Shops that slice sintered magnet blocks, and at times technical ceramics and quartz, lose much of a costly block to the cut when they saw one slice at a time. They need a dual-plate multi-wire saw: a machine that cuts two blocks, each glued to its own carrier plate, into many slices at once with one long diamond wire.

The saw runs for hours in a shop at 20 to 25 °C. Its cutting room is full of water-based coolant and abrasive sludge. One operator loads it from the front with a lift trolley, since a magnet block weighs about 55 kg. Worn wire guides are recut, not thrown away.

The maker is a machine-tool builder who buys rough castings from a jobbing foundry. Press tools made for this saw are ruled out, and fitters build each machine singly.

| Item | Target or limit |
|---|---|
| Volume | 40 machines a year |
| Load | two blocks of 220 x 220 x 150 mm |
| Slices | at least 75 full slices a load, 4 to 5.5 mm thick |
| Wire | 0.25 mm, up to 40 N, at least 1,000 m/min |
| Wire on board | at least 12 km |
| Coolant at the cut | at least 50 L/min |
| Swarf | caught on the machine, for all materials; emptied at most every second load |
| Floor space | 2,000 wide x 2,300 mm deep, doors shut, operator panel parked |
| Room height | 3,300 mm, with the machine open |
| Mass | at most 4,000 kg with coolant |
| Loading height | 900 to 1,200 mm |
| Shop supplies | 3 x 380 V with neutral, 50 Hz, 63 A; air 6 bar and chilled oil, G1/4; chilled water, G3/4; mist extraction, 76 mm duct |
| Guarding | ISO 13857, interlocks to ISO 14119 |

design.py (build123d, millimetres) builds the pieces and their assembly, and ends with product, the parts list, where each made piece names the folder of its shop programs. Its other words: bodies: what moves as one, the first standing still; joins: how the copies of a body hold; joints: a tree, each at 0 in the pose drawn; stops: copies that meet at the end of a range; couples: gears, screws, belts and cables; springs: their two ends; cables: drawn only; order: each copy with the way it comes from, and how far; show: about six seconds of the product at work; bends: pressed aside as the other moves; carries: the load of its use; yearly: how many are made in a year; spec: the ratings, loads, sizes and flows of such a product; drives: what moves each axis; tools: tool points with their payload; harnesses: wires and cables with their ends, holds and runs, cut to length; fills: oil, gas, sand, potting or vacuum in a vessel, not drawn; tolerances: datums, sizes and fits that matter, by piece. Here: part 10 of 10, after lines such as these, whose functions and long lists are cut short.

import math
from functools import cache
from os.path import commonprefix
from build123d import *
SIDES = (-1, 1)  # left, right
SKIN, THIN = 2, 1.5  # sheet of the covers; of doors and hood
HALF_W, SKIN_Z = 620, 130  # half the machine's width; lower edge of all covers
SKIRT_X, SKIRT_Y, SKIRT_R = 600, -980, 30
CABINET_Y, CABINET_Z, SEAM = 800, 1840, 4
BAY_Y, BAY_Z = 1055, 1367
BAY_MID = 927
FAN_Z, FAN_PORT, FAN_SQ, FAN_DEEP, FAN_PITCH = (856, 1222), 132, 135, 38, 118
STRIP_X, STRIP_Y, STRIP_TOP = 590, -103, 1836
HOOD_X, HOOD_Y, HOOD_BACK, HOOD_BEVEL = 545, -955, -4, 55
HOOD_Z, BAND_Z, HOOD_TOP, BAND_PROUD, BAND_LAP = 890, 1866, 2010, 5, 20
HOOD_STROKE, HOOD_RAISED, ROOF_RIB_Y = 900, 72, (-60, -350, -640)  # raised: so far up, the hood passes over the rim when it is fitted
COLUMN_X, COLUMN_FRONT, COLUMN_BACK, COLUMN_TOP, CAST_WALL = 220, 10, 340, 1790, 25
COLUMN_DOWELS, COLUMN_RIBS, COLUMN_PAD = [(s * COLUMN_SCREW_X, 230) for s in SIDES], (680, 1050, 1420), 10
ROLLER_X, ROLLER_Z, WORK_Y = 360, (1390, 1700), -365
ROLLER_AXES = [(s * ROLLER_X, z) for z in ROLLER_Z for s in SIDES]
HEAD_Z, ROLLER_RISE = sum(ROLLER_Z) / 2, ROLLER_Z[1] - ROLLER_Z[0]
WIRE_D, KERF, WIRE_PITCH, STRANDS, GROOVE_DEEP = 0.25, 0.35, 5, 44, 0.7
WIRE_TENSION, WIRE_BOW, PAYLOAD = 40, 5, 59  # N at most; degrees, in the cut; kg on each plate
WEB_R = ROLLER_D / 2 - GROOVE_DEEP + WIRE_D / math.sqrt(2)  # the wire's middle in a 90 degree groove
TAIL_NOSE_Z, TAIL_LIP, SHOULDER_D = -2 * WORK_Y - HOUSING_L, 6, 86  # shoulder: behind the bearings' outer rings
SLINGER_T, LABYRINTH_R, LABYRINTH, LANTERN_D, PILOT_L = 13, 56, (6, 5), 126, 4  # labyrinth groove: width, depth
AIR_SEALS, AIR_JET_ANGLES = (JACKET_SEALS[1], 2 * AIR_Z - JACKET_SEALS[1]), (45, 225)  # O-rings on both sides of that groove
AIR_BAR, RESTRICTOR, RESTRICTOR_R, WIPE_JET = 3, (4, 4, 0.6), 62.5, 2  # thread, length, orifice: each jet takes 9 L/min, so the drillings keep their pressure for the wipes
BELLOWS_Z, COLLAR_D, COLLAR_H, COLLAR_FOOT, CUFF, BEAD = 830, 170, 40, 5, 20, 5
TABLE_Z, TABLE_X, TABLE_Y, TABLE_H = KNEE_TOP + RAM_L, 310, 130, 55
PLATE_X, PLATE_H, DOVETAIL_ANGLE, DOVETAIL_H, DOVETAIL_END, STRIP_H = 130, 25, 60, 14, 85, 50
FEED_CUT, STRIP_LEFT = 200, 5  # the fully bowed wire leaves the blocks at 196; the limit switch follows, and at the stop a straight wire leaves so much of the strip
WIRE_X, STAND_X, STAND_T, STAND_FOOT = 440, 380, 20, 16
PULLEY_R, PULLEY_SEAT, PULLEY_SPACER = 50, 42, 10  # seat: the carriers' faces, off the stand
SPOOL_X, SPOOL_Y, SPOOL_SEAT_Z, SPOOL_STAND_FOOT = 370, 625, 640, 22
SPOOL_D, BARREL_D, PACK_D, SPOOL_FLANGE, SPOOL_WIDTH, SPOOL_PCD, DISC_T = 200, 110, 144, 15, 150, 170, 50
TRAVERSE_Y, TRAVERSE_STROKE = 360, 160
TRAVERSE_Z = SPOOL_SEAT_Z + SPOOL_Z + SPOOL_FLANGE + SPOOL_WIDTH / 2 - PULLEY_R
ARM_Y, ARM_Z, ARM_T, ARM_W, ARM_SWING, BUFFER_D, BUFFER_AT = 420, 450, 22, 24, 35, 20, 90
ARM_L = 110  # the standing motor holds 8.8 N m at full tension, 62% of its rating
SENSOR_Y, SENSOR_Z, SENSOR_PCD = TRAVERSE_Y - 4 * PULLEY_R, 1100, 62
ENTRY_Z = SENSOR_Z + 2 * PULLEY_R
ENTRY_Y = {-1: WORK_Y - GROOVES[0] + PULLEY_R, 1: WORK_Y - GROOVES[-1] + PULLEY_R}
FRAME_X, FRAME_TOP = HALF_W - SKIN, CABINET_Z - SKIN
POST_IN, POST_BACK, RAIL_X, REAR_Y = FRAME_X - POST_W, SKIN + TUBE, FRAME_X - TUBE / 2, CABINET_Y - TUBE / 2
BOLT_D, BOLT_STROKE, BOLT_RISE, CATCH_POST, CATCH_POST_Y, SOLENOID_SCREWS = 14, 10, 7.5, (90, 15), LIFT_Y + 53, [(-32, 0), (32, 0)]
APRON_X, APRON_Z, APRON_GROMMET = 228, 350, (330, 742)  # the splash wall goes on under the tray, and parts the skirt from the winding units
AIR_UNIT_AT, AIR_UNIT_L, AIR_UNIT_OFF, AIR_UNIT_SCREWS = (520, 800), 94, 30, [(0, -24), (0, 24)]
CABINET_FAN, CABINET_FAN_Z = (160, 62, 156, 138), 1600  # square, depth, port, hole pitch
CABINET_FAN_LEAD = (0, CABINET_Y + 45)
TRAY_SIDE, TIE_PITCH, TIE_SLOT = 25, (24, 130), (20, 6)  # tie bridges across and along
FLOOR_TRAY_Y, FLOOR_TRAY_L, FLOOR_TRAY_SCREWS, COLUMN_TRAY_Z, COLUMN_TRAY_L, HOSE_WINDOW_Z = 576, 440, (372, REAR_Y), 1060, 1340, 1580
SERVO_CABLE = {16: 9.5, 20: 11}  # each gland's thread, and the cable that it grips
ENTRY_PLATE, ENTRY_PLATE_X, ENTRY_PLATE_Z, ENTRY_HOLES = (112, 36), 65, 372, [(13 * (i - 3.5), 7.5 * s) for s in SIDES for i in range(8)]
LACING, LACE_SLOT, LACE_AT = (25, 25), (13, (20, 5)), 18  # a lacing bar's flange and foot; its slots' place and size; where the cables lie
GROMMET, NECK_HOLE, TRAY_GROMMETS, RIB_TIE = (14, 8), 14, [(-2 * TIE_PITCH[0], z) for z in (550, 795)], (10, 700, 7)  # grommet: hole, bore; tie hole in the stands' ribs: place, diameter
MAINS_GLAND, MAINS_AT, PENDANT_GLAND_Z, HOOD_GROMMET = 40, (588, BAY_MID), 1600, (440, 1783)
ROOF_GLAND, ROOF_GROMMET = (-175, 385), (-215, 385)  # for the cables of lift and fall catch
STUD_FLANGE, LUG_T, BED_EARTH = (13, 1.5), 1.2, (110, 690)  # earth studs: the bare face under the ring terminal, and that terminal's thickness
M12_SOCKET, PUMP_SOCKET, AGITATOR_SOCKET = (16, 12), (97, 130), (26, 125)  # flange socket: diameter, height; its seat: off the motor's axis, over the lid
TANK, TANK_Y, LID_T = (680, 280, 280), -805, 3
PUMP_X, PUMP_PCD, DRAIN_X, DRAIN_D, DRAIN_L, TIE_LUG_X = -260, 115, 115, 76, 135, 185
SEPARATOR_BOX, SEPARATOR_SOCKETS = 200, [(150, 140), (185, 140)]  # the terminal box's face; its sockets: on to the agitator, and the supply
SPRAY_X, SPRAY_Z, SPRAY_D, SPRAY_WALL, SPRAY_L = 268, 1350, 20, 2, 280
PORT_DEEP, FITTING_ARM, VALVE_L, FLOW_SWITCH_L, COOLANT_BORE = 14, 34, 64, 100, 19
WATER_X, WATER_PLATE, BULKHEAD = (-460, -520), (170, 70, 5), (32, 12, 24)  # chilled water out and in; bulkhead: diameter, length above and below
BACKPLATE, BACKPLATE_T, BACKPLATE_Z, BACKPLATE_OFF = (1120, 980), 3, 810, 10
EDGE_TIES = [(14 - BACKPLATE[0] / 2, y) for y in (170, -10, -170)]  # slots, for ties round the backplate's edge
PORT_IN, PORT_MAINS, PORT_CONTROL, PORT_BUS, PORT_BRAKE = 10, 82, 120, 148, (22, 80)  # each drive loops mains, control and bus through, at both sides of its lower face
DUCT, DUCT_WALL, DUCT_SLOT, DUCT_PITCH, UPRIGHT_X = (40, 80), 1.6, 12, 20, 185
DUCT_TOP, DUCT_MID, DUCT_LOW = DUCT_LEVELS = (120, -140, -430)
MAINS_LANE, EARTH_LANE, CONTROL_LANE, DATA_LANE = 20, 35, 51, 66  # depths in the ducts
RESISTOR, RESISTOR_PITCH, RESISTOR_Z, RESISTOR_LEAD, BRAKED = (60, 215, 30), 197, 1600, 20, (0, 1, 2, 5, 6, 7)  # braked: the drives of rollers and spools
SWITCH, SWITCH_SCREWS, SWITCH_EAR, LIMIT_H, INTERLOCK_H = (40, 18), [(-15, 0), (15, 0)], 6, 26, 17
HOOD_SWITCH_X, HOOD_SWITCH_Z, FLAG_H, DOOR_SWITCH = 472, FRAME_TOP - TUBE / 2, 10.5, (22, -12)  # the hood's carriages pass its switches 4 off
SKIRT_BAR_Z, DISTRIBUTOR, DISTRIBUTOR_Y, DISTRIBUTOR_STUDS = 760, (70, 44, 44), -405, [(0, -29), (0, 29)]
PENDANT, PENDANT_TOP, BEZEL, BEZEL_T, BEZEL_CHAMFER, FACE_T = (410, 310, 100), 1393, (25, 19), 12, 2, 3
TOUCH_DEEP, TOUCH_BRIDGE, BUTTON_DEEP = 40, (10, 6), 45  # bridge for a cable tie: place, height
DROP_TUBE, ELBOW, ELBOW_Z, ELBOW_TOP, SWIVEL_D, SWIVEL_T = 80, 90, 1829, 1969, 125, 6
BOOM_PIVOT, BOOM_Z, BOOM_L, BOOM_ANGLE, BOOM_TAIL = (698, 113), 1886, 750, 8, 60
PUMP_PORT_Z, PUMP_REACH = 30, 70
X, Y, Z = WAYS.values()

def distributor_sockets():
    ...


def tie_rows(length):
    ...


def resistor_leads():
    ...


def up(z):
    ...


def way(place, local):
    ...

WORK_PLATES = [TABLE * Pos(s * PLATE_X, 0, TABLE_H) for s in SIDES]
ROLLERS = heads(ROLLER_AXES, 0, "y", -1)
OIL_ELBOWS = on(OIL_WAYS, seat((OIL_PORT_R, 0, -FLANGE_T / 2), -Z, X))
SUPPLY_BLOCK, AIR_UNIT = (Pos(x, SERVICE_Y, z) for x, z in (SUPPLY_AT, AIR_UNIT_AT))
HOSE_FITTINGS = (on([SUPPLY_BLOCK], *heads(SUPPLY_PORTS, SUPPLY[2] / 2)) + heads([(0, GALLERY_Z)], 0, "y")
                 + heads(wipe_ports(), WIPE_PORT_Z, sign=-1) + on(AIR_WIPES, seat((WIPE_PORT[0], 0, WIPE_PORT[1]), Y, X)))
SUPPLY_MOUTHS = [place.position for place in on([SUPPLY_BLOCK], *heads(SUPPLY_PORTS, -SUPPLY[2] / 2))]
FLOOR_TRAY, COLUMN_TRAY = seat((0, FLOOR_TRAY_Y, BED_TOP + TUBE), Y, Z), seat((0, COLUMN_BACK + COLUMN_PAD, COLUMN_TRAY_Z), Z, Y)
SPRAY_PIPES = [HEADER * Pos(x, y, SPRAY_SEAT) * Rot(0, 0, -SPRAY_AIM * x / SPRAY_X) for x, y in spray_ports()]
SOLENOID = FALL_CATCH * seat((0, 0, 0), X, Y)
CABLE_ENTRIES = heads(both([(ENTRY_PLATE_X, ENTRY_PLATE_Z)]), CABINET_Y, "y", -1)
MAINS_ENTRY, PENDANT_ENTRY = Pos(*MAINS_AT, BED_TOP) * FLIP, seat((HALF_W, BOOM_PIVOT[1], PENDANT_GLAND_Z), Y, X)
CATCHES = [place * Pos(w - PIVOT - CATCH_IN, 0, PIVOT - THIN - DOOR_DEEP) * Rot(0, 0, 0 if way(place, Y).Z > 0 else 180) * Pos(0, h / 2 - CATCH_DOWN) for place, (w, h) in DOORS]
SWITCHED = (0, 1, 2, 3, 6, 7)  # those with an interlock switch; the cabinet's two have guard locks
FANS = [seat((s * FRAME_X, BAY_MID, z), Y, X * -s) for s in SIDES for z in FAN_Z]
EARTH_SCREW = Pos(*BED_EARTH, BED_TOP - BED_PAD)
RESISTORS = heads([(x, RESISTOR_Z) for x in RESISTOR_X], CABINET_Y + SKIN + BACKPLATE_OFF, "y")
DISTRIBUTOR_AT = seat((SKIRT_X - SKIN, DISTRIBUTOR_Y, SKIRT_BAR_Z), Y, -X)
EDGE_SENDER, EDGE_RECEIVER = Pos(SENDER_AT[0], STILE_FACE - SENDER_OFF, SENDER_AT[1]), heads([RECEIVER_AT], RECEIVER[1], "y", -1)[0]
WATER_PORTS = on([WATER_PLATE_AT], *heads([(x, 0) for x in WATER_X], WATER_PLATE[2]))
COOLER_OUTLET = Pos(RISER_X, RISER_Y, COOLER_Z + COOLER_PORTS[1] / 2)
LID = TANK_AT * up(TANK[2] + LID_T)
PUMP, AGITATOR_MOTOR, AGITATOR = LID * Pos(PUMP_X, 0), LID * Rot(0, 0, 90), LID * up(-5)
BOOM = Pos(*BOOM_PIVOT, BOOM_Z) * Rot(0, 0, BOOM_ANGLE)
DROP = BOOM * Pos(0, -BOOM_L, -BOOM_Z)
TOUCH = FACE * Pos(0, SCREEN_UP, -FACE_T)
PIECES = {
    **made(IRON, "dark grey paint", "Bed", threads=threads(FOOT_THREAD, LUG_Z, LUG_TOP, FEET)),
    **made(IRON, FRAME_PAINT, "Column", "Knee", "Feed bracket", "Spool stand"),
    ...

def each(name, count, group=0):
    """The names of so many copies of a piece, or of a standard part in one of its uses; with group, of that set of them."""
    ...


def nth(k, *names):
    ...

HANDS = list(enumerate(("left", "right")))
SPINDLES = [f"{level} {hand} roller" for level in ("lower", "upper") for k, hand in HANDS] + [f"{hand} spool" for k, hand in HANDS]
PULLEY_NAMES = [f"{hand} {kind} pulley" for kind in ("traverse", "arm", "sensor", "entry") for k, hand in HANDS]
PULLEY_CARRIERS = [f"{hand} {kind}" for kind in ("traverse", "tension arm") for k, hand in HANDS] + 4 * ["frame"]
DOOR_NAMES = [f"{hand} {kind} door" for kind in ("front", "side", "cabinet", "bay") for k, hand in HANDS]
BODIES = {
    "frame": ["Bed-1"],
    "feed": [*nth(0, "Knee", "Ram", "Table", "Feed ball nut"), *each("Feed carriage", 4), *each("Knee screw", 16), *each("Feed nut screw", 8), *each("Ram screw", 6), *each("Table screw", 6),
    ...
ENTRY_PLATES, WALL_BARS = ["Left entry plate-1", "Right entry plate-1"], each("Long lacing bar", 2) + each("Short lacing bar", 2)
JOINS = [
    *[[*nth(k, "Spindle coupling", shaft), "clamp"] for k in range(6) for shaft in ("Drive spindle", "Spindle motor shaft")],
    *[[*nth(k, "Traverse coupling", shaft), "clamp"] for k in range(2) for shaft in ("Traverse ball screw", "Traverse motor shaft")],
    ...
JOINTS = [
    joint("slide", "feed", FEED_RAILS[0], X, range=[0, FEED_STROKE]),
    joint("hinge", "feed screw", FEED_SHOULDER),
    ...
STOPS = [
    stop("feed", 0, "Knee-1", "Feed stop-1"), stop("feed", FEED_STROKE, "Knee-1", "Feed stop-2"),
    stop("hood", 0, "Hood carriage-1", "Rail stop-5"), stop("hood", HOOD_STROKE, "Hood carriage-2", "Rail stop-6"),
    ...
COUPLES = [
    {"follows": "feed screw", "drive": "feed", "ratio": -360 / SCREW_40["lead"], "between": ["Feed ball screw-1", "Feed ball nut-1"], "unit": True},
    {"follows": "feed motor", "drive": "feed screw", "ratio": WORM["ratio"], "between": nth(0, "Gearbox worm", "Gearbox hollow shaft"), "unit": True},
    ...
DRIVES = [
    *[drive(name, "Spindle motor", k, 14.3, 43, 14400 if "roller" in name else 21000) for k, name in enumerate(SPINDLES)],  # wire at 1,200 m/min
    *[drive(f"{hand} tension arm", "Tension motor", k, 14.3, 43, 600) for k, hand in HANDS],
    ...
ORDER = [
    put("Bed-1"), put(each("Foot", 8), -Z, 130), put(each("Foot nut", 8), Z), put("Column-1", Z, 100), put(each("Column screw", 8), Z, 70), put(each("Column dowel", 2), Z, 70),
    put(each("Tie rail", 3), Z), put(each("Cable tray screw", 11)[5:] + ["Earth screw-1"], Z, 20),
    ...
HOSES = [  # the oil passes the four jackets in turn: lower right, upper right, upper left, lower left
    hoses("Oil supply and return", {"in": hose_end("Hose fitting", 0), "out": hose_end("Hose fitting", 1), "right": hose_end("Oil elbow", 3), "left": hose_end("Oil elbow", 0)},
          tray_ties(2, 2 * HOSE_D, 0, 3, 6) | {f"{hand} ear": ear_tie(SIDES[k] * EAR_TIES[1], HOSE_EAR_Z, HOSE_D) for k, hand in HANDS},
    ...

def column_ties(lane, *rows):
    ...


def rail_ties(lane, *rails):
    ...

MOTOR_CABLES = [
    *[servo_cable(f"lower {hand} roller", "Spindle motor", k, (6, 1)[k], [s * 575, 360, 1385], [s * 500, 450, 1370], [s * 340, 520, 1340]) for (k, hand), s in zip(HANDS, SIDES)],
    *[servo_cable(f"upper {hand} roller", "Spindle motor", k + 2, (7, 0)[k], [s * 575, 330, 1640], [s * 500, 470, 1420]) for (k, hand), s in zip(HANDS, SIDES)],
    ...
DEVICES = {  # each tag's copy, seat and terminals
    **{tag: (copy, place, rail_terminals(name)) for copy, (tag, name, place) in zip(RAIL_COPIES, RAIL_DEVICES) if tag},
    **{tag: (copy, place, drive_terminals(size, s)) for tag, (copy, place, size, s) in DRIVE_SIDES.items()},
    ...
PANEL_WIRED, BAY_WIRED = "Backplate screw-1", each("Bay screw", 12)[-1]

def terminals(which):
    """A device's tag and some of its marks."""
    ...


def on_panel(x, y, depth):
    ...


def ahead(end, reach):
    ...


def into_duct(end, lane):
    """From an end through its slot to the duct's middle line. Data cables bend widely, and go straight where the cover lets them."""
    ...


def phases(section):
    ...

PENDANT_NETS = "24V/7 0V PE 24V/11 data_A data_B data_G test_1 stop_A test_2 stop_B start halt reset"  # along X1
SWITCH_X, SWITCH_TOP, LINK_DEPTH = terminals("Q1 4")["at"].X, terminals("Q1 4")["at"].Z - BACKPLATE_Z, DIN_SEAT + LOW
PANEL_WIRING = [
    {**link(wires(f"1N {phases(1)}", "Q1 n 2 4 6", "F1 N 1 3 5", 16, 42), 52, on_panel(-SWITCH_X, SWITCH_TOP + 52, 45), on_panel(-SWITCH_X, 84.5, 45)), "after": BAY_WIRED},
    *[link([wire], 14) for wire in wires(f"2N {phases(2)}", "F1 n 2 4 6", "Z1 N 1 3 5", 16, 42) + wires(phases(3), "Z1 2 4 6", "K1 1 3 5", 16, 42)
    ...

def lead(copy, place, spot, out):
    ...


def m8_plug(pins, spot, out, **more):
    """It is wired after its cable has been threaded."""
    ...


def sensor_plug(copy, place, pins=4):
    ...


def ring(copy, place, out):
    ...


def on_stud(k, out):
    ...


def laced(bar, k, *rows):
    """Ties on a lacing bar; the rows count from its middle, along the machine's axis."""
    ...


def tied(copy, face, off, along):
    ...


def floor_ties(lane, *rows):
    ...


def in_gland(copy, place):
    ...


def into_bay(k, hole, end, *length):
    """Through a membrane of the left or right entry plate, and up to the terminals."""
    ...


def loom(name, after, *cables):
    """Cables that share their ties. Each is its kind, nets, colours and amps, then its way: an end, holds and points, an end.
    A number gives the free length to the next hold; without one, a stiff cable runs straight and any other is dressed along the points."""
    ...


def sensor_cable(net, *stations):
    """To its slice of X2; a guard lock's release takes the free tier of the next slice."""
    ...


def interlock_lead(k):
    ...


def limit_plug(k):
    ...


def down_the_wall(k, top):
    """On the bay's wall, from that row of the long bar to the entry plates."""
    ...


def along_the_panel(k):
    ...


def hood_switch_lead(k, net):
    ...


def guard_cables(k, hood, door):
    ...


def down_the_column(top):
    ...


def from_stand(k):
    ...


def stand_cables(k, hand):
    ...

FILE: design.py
def through_the_apron(k):
    """From the skirt by a grommet, and up the stand's plate."""
    s, (x, z), face = SIDES[k], APRON_GROMMET, STAND_X - STAND_T
    return [[s * x, -70, z], [s * x, 40, z], [s * (face - 3), 120, z], *[tied(f"Stand plate-{k + 1}", (s * face, 120, level), X * -s, Z) for level in (780, 940)], [s * (face - 3), 120, 1050], *from_stand(k)]


def skirt_door_cable(k, *ties):
    """Round its bracket and up to the lacing bars, which lead it to the distributor."""
    net, behind = DOOR_NAMES[k].replace(" ", "_"), [(CATCHES[k] * Pos(DOOR_SWITCH[0], -56, z)).position for z in (SWITCH_EAR / 2, -40)]
    plug = m8_plug(4, (DISTRIBUTOR_AT * Pos(-DISTRIBUTOR[0] / 2 - 8, *distributor_sockets()[k])).position, -Y, on="Switch distributor-1", keyed="label")
    return ("interlock", f"24V/5 0V {net}_A {net}_B", "brown blue black white", 0.03, interlock_lead(k), *map(list, behind), [behind[1].X, behind[1].Y, SKIRT_BAR_Z - 6],
            *ties, *laced("Short lacing bar", 8, *((-1, 0, 1) if ties else (1,))), plug)


def feed_switch_cable(k, net, row_behind, row):
    """Through the column's front wall and its core window to a tie on the back of the tray, and out by a grommet."""
    (x, z), start = TRAY_GROMMETS[k], limit_plug(k)
    tie = (COLUMN_TRAY * Pos(tie_rows(COLUMN_TRAY_L)[row_behind], x)).position
    onward = math.copysign(1, z - tie.Z)
    return sensor_cable(net, start, ahead(start, 60), [x, tie.Y - 3, tie.Z - 45 * onward], tied("Column tray-1", tie, -Y, Z), [x, tie.Y - 3, z - 54 * onward], [x, tie.Y - 55, z],
                        [x, 378, z], [-TIE_PITCH[0], 363, z - 40], *down_the_column(row))


def power_plug(copy, place, spot, out):
    return {"on": copy, "by": "M12 power 4", "at": (place * Pos(spot)).position, "out": way(place, out), "keyed": "coding", "fitted_in_place": True}


def motor_plug(copy, place, socket):
    return power_plug(copy, place, (socket[0] + M12_SOCKET[1], 0, socket[1]), X)


def separator_plug(k):
    return power_plug("Separator case-1", LID, (SEPARATOR_BOX - M12_SOCKET[1], *SEPARATOR_SOCKETS[k]), -X)


def tank_cable(kind, nets, colours, amps, plug, to_plate, hole, end, *lead_in):
    """It is unplugged before the tank is drawn out."""
    return (kind, nets, colours, amps, plug, *lead_in, *laced("Tie lug", 0, 0), 350, [260, -655, 485], [295, -570, 380], *rail_ties(2, 0, 1, 2),
            595, [260, 450, 325], [120, 520, 372], [0, 600, 362], *floor_ties(-1, 2), to_plate, *into_bay(0, hole, terminals(end), 225)[1:])


def past_the_fans(top, end):
    """Down the bay's left wall, from that row of its bar."""
    end = terminals(end)
    return [*laced("Fan lacing bar", 0, *range(top, -4, -1)), [LACE_AT - FRAME_X, 841, 416], [end["at"].X, end["at"].Y, 416], end]


def under_the_ceiling(end):
    """Along the bay's ceiling to its left wall, and down."""
    z = BAY_Z - 1 - LACE_AT
    return [*laced("Lacing bar", 2, 0.5, -0.5, -1.5, -2.5), [LACE_AT - FRAME_X, 994, z], [LACE_AT - FRAME_X, 839, z], *past_the_fans(3, end)]


def bay_door_cable(k, hand):
    start = interlock_lead(SWITCHED.index(k + 6))
    x, _, z = start["at"]
    return ("interlock", f"24V/6 0V {hand}_bay_A {hand}_bay_B", "brown blue black white", 0.03, start, ahead(start, 22), [x, 994, z - 22], [x, 994, BAY_Z - 1 - LACE_AT],
            *under_the_ceiling("X6 {0}+ {0}- {0}a {0}b".format(k + 1)))


def cabinet_fan_cable():
    """From the fan's terminal box through the bay's ceiling, and under the lacing bar."""
    (x, y), z = CABINET_FAN_LEAD, BAY_Z - 42
    box = {"on": "Cabinet fan-1", "by": "ferrule", "at": Vector(x, y, CABINET_FAN_Z - CABINET_FAN[0] / 2), "out": -Z, "row": X, "pitch": 9}
    return ("fan", "PE 3N 12L2", "green-yellow blue brown", 0.25, box, [x, y, z], [x, 998, z], [-100, 998, BAY_Z - 1 - LACE_AT], *under_the_ceiling("X5 3PEb 3Nb 3Lb"))


def earth_through_wall(name, terminal, lane, hole, *onward):
    start, spot = terminals(f"XE {terminal}"), (CABLE_ENTRIES[1] * Pos(*ENTRY_HOLES[hole], 4)).position
    return loom(name, PANEL_WIRED, ("10 mm2", "PE", "green-yellow", 0, start, *into_duct(start, lane), on_panel(DUCT[0] / 2 - UPRIGHT_X, DUCT_LOW, lane), on_panel(-spot.X, spot.Z - BACKPLATE_Z, lane),
                                    lambda d: {"by": ENTRY_PLATES[1], "at": spot, "along": Y}, *onward))


def with_pendant(harness):
    """Inside the pendant the cable's cores go on to the touch panel and the buttons."""
    nets = PENDANT_NETS.split()
    cores = dict(zip(nets, "A5.+ A5.- A5.FE S1.13 A5.A A5.B A5.G S0.11 S0.12 S0.21 S0.22 S1.14 S2.14 S3.14".split(), strict=True))
    ends = {tag: terminals(" ".join([tag, *DEVICES[tag][2]])) for tag in ("A5", "S0", "S1", "S2", "S3")}
    strip = next(name for name, end in harness["ends"].items() if end.get("by") == "strip")
    below = harness["ends"][strip]["at"] + Y * 14 - Z * 25
    runs = [run | {"cover": "braid"} if run["via"][1] == BOOM_CABLE else run for run in harness["runs"]]  # against chafing in the two pivots
    return {**harness, "ends": harness["ends"] | ends, "runs": runs + [{"via": [strip, 0, list(below), ahead(end, 26), tag], "dressed": True} for tag, end in ends.items()],
            "wires": [[net, f"{strip}.{i}", pin, f"0.34 mm2 {colour}", 0.5 if i < 3 else 0.03] for i, ((net, pin), colour) in enumerate(zip(cores.items(), PENDANT_COLOURS.split()), 1)]
            + [["24V/11", f"S{k}.13", f"S{k + 1}.13", "0.34 mm2 dark blue", 0.02] for k in (1, 2)]}


HOOD_LEADS, GUARD_LOOMS, GUARDS_WIRED = ("Left hood switch's lead", "Right hood switch's lead"), ("Left guard switches", "Pendant and right guard switches"), each("Panel screw", 28)[-1]
PENDANT_COLOURS = "brown white green-yellow violet green yellow grey pink blue red black orange grey-pink red-blue"
BOOM_CABLE = 1765  # from the pendant's tie to the cabinet's gland
PENDANT_TIE = (TOUCH * Pos(0, TOUCH_BRIDGE[0], -TOUCH_DEEP - TOUCH_BRIDGE[1])).position
CATCH_LEAD = lead("Catch solenoid case-1", SOLENOID, (0, 0, 75), Z)
SKIRT_PLUG = m8_plug(4, (DISTRIBUTOR_AT * Pos(DISTRIBUTOR[0] / 2 + 8, 3, LACE_AT)).position, Y, on="Switch distributor-1")
FLOW_PLUG = m8_plug(3, (COOLER_OUTLET * Pos(-42, 22, FITTING_ARM + 42)).position, way(COOLER_OUTLET, Y), on="Flow switch-1")
SKIRT_CORNERS = [[s * (SKIRT_X - SKIN - LACE_AT), SKIRT_Y + SKIN + LACE_AT, SKIRT_BAR_Z - 4] for s in SIDES]
EDGE_LEAD = lead("Safety edge-1", up(HOOD_Z), (14 - HOOD_X, STRIP_Y - 10, 0), Z)
SENDER_PLUG, RECEIVER_PLUG = sensor_plug("Edge sender-1", EDGE_SENDER), sensor_plug("Edge receiver-1", EDGE_RECEIVER)
AIR_LEAD = lead("Air service unit-1", AIR_UNIT, (27, -AIR_UNIT_OFF - 30, 15), Z)

FIELD_WIRING = [
    loom("Mains cable", BAY_WIRED, ("mains", "PE N L1 L2 L3", "green-yellow blue brown black grey", 42, {"by": "open", "at": Vector(*MAINS_AT, SKIN_Z + 20), "out": Z}, in_gland("Mains gland-1", MAINS_ENTRY),
                                         210, *laced("Short lacing bar", 2, 0, 1), 410, [SWITCH_X, BAY_MID, 790], terminals("Q1 PE N 1 3 5"))),
    loom("Bay earth", BAY_WIRED, ("16 mm2", "PE", "green-yellow", 0, terminals("XE 1b"), ahead(terminals("XE 1b"), 50), [FRAME_X - 7, 845, 431], on_stud(4, Z))),
    loom("Main earth", BAY_WIRED, ("16 mm2", "PE", "green-yellow", 0, terminals("Q1 pe"), ahead(terminals("Q1 pe"), 38), on_panel(-SWITCH_X, SWITCH_TOP + 38, 4),
                                   *[tied("Backplate-1", on_panel(x - 7, y, 0.6), Y, Z) for x, y in EDGE_TIES], on_panel(-553, -228, 4), on_panel(-470, -228, 10), ahead(terminals("XE 6"), 43), terminals("XE 6"))),
    earth_through_wall("Frame earth", "2b", EARTH_LANE - 3, 7, [110.5, 762, 364.5], [118, REAR_Y, 326], on_stud(5, -X)),
    earth_through_wall("Bed earth", "3b", EARTH_LANE + 4, 15, [110.5, 735, 379.5], [BED_EARTH[0], 735, 276], ring("Earth screw-1", EARTH_SCREW, Y)),
    *[loom(f"{hand.capitalize()} door earth", BAY_WIRED, ("6 mm2 flex", "PE", "green-yellow", 0, on_stud(k, Z), 205, [SIDES[k] * 585, 1025, 480], [SIDES[k] * 530, 1010, 490], on_stud(k + 2, -Z))) for k, hand in HANDS],
    *[loom(f"Resistor of T{slot + 1}", BAY_WIRED, ("resistor", f"T{slot + 1}_B+ T{slot + 1}_B- PE T{slot + 1}_T1 T{slot + 1}_T2", "black brown green-yellow grey blue", 2.2,
                                                        lead(f"Braking resistor-{k + 1}", RESISTORS[k], (-PORT_BRAKE[0], RESISTOR[1] / 2 - 16, RESISTOR_LEAD), Y),
                                                        275, [*spot, BAY_Z + 20], [*spot, BAY_Z - 10], terminals(f"T{slot + 1}L B+ B- BE T1 T2"))) for k, (slot, spot) in enumerate(zip(BRAKED, resistor_leads()))],
    loom("Fans and bay doors", BAY_WIRED, *[bay_door_cable(k, hand) for k, hand in HANDS], cabinet_fan_cable(),
         *[("fan", "PE 3N 12L2", "green-yellow blue brown", 0.12, lead(f"Fan-{k + 1}", FANS[k], (-45, -FAN_SQ / 2, LACE_AT), -Y), [LACE_AT - FRAME_X, BAY_MID - 45, z - 90], [LACE_AT - FRAME_X, 841, z - 135],
            *past_the_fans(row, "X5 {0}PEb {0}Nb {0}Lb".format(k + 1))) for k, (z, row) in enumerate(zip(FAN_Z, (-2, 1)))]),
    loom("Fall catch cable", PANEL_WIRED, ("solenoid", "catch 0V 24V/10 catch_drawn", "brown blue white black", 0.75, CATCH_LEAD, ahead(CATCH_LEAD, 50),
                                           *[[*ROOF_GROMMET, z] for z in (CATCH_LEAD["at"].Z, CABINET_Z - 45)], [-3 * TIE_PITCH[0], COLUMN_BACK + COLUMN_PAD + 5, 1745],
                                           *column_ties(-3, 9, 7, 5, 3, 1, 0), 335, [-55, 400, 350], *floor_ties(-2, 1, 2), [-52, 738, 354], *into_bay(0, 0, terminals("X4 3b 4b 5b 6b")))),

    loom("Tank cables", PANEL_WIRED, tank_cable("pump", f"{phases(9)} PE", "brown black grey green-yellow", 1.1, motor_plug("Coolant pump-1", PUMP, PUMP_SOCKET), 125, 2, "X3 1b 2b 3b 4b", 385, [-55, TANK_Y + 20, 590], [-30, TANK_Y + 120, 520], [60, TANK_Y + 142, 495]),
         tank_cable("agitator", "agitator 0V", "brown blue", 4, separator_plug(1), 135, 1, "X4 1b 2b", 290, [70, TANK_Y + 180, 570], [110, TANK_Y + 150, 500])),
    loom("Agitator cable", PANEL_WIRED, ("agitator", "agitator 0V", "brown blue", 3, separator_plug(0), 165, [40, TANK_Y + 145, 605], motor_plug("Agitator motor case-1", AGITATOR_MOTOR, AGITATOR_SOCKET))),
    loom("Sensor cables", PANEL_WIRED, *[cable for k, hand in HANDS for cable in stand_cables(k, hand)], feed_switch_cable(0, "feed_low", 0, 0), feed_switch_cable(1, "feed_high", 3, 2),
         sensor_cable("flow", FLOW_PLUG, ahead(FLOW_PLUG, 70), *through_the_apron(0)), sensor_cable("edge", RECEIVER_PLUG, ahead(RECEIVER_PLUG, 70), *from_stand(0)),
         sensor_cable("skirt", SKIRT_PLUG, *laced("Short lacing bar", 9, -1, 0), [SKIRT_X - SKIN - LACE_AT, -70, SKIRT_BAR_Z - 3], *through_the_apron(1))),
    loom("Skirt door switches", *each("Skirt screw", 1), skirt_door_cable(2, *laced("Short lacing bar", 7, -1), SKIRT_CORNERS[0], *laced("Lacing bar", 3, -2.5, -1.5, -0.5, 0.5, 1.5, 2.5), SKIRT_CORNERS[1]),
         *[skirt_door_cable(k, *laced("Lacing bar", 3, *(0.5, 1.5, 2.5)[k:]), SKIRT_CORNERS[1]) for k in range(2)], skirt_door_cable(3)),
    loom("Safety edge's lead", "Hood screw, thread lock patch-1", ("interlock", "edge_in edge_out", "brown blue", 0.01, EDGE_LEAD, ahead(EDGE_LEAD, 40), ahead(SENDER_PLUG, 75), SENDER_PLUG)),
    hood_switch_lead(0, "hood_shut"), hood_switch_lead(1, "hood_open"),
    loom(GUARD_LOOMS[0], GUARDS_WIRED, *guard_cables(0, "hood_shut", "left_door")),
    with_pendant(loom(GUARD_LOOMS[1], "Pendant bezel-1", *guard_cables(1, "hood_open", "right_door"),
                      sensor_cable("air", AIR_LEAD, ahead(AIR_LEAD, 170), [541, CABINET_Y - LACE_AT, AIR_LEAD["at"].Z + 170], *down_the_wall(1, -1), *laced("Short lacing bar", 1, -1)),
                      ("pendant", PENDANT_NETS, PENDANT_COLOURS, 0.5, {"by": "strip", "body": "pendant", "at": PENDANT_TIE + Y * SERVO_CABLE[16] / 2 - Z * 25, "along": Z}, tied("Touch panel-1", PENDANT_TIE, Y, Z), BOOM_CABLE,
                       *[list(place.position) for place in (DROP * up(PENDANT_TOP - 26), DROP * up(ELBOW_Z), BOOM * Pos(0, 70 - BOOM_L, DROP_TUBE / 2), BOOM * Pos(0, -90, 55), BOOM * up(-20), BOOM * up(-170))],
                       in_gland("Small gland-5", PENDANT_ENTRY), 365, [545, 170, 1595], [590, 320, 1570], *along_the_panel(1)[1:],
                       330, [190, 725, 372], *into_bay(1, 14, terminals("X1 " + " ".join(f"{n}b" for n in range(1, 15))), 205)))),
]



def wire_spans(k):
    """Each free span, with the bodies that it leaves and reaches."""
    s, traverse, arm, r = SIDES[k], PULLEY_CARRIERS[k], PULLEY_CARRIERS[k + 2], PULLEY_R
    down, rise = Vector(0, ARM_Y - ARM_L - TRAVERSE_Y + 2 * r, ARM_Z - TRAVERSE_Z), Vector(0, SENSOR_Y + 2 * r + ARM_L - ARM_Y, SENSOR_Z - ARM_Z)
    spans = [(traverse, SPOOL_Y, TRAVERSE_Z + r, traverse, TRAVERSE_Y, TRAVERSE_Z + r, -Y),
             (traverse, TRAVERSE_Y - r, TRAVERSE_Z, arm, ARM_Y - ARM_L + r, ARM_Z, down.normalized()),
             (arm, ARM_Y - ARM_L - r, ARM_Z, "frame", SENSOR_Y + r, SENSOR_Z, rise.normalized()),
             ("frame", SENSOR_Y, SENSOR_Z + r, "frame", ENTRY_Y[s], SENSOR_Z + r, -Y),
             ("frame", ENTRY_Y[s] - r, ENTRY_Z, "frame", ENTRY_Y[s] - r, ROLLER_Z[1], Z)]
    return [{"d": WIRE_D, "finish": "grey steel", "through": [[a, [s * WIRE_X, ya, za], along], [b, [s * WIRE_X, yb, zb], along]]} for a, ya, za, b, yb, zb, along in spans]


def running(metres, traverse, arm):
    """The joints after so much wire has passed from the left spool to the right one."""
    turn = math.degrees(1000 * metres)
    return {**{name: -turn / WEB_R for name in SPINDLES[:4]}, **{name: 2 * turn / PACK_D for name in SPINDLES[4:]},
            **{name: turn / PULLEY_R * (1 if "arm" in name or "entry" in name else -1) for name in PULLEY_NAMES},
            **{f"{hand} traverse": SIDES[k] * traverse for k, hand in HANDS}, **{f"{hand} tension arm": arm for k, hand in HANDS}}


product = {
    "name": "Dual-plate diamond multi-wire saw",
    "yearly": 40,
    "pieces": PIECES,
    "bodies": BODIES,
    "joins": JOINS,
    "joints": JOINTS,
    "stops": STOPS,
    "couples": COUPLES,
    "drives": DRIVES,
    "tools": [{"on": f"Work plate-{k + 1}", "at": (place * up(PLATE_H)).position, "payload_kg": PAYLOAD} for k, place in enumerate(WORK_PLATES)],
    "carries": [{"on": [plate], "newtons": round(9.81 * PAYLOAD + 2 * STRANDS * WIRE_TENSION * math.sin(math.radians(WIRE_BOW)), -1)} for plate in each("Work plate", 2)],  # the block, and the bowed web on it
    "springs": [{"copy": "Ram bellows-1", "from": ["frame", [0, WORK_Y, BELLOWS_Z]], "to": ["feed", [0, WORK_Y, TABLE_Z + CUFF]]}],
    "fills": [{"in": "Tank trough-1", "of": "water", "litres": 45}],
    # Supplies: 3 x 380 V 50 Hz 45 A from the mains, for eight large servo drives (four rollers, two spools, two tension arms) and the pump;
    # 220 V 16 A from one phase, for two medium drives (feed, hood) and two small ones (traverses); 220 V 2 A for three fans;
    # 24 V 20 A from a rail supply, for the controllers, the drives' logic, touch panel, sensors, two brakes, the fall catch, the separator and the agitator.
    # The fuse module is set to 8 A for the drives, 6 A for separator and agitator, 4 A for the safety controller and 2 A for all else.
    # Load                                  Drive or input                        Harness
    # roller motors                         T1, T2 right; T7, T8 left             a hybrid cable each, named after its axis
    # spool and tension arm motors          T3, T4 right; T6, T5 left             likewise
    # feed and hood motors, their brakes    T9, T12                               likewise
    # traverse motors                       T10 right, T11 left                   likewise
    # braking resistors, thermal switches   T1 to T3, T6 to T8, then A1 I22       their own leads
    # pump; separator and agitator          K3 over X3; K4 over X4                Tank cables, then Agitator cable
    # fall catch and its contact            K5 and A2 I7, over X4                 Fall catch cable
    # fans; interlocks of the bay's doors   F6 over X5; A1 I11 to I14 over X6     Fans and bay doors
    # tension sensors                       amplifier A4, then A3                 Sensor cables
    # flow, feed and traverse switches      A2 I1, I2, I4 to I6, over X2          Sensor cables
    # air pressure switch                   A2 I3, over X2                        Pendant and right guard switches
    # hood switches; cabinet's guard locks  A1 I3 to I10, Q7 and Q8, over X2      the same, and Left guard switches
    # interlocks of the skirt's doors       A1 I17, I18, over X2                  Skirt door switches, then Sensor cables
    # the hood's safety edge                A1 I19, I20, over X2                  its lead, the radio link, then Sensor cables
    # stop and reset buttons                A1 I1, I2 and I16, over X1            Pendant and right guard switches
    # start and halt buttons; touch panel   A2 I8, I9 and RS-485, over X1         the same
    "cables": wire_spans(0) + wire_spans(1),
    "harnesses": HOSES + MOTOR_CABLES + PANEL_WIRING + FIELD_WIRING,
    "bends": [["Left slot seal-1", "Chain lug-1"], ["Right slot seal-1", "Chain lug-2"]],
    "order": ORDER,
    "tolerances": {"together": [["Bed", "Column"], ["Bed", "Feed bracket"], ["Column", "Roller frame"]]},  # aligned and screwed down, then reamed for their dowels
    "show": [
        {"move": {"fall catch": BOLT_STROKE, "left cabinet lock": BOLT_STROKE}, "seconds": 0.1},
        {"move": {"hood": HOOD_STROKE, "left cabinet door": 100, "boom": 20, "pendant": -30}, "seconds": 1.2},
        {"move": {"feed": FEED_CUT, "agitator": 1440, "separator": 48, **running(2, 70, 8)}, "seconds": 2, "steady": True},
        {"move": {"feed": 0, **running(0, 0, 0)}, "seconds": 1.4, "steady": True},
        {"move": {"hood": 0, "left cabinet door": 0, "boom": 0, "pendant": 0}, "seconds": 1.2},
        {"move": {"fall catch": 0, "left cabinet lock": 0}, "seconds": 0.1},
    ],
    "spec": {"grams": 3300000,
             "size": [1755, 2055, 2012], "volts": 380, "watts": 27000, "rpm": 2400, "bar": 1.3, "range_c": [20, 25], "meets": ["water"],
             "wetted": nth(0, "Tray pan", "Splash wall", "Hood shell", "Tank trough", "Riser", "Spray header", "Spray pipe", "Roller coat", "Work plate", "Ram bellows"),
             "loads": [{"on": core, "newtons": round(math.sqrt(2) * STRANDS * WIRE_TENSION, -2), "way": [math.copysign(1, -x), 0, math.copysign(1, HEAD_Z - z)], "at": [x, WORK_Y, z]}
                       for core, (x, z) in zip(each("Roller core", 4), ROLLER_AXES)],  # the web's pull, in a quarter wrap
             "mates": [[f"Water bulkhead-{k + 1}", "G3/4", (place * up(-BULKHEAD[2])).position, -Z] for k, place in enumerate(WATER_PORTS)]  # chilled water; oil in, oil out and air
             + [["Supply block-1", "G1/4", port, -Z] for port in SUPPLY_MOUTHS],
             "flows": [{"of": "water", "bar": 1.3, "in": (LID * Pos(PUMP_X, PUMP_REACH, PUMP_PORT_Z)).position, "out": (pipe * up(SPRAY_L / 2)).position,
                        "open": {"coolant valve": 0}, "shut": {"coolant valve": 90}, "bore": 14} for pipe in SPRAY_PIPES]
             + [{"of": "water", "bar": 3, "in": WATER_PORTS[1].position, "out": WATER_PORTS[0].position, "bore": 14},
                {"of": "oil", "bar": 3, "in": OIL_ELBOWS[0].position, "out": OIL_ELBOWS[1].position, "bore": 2},
                {"of": "air", "bar": AIR_BAR, "in": HOSE_FITTINGS[3].position, "out": HOSE_FITTINGS[4].position, "bore": WIPE_JET},
                {"of": "air", "bar": AIR_BAR, "in": HOSE_FITTINGS[3].position, "out": (ROLLERS[0] * Rot(0, 0, AIR_JET_ANGLES[0]) * Pos(LABYRINTH_R, 0, TAIL_NOSE_Z + 8)).position, "bore": RESTRICTOR[2]}]},
}
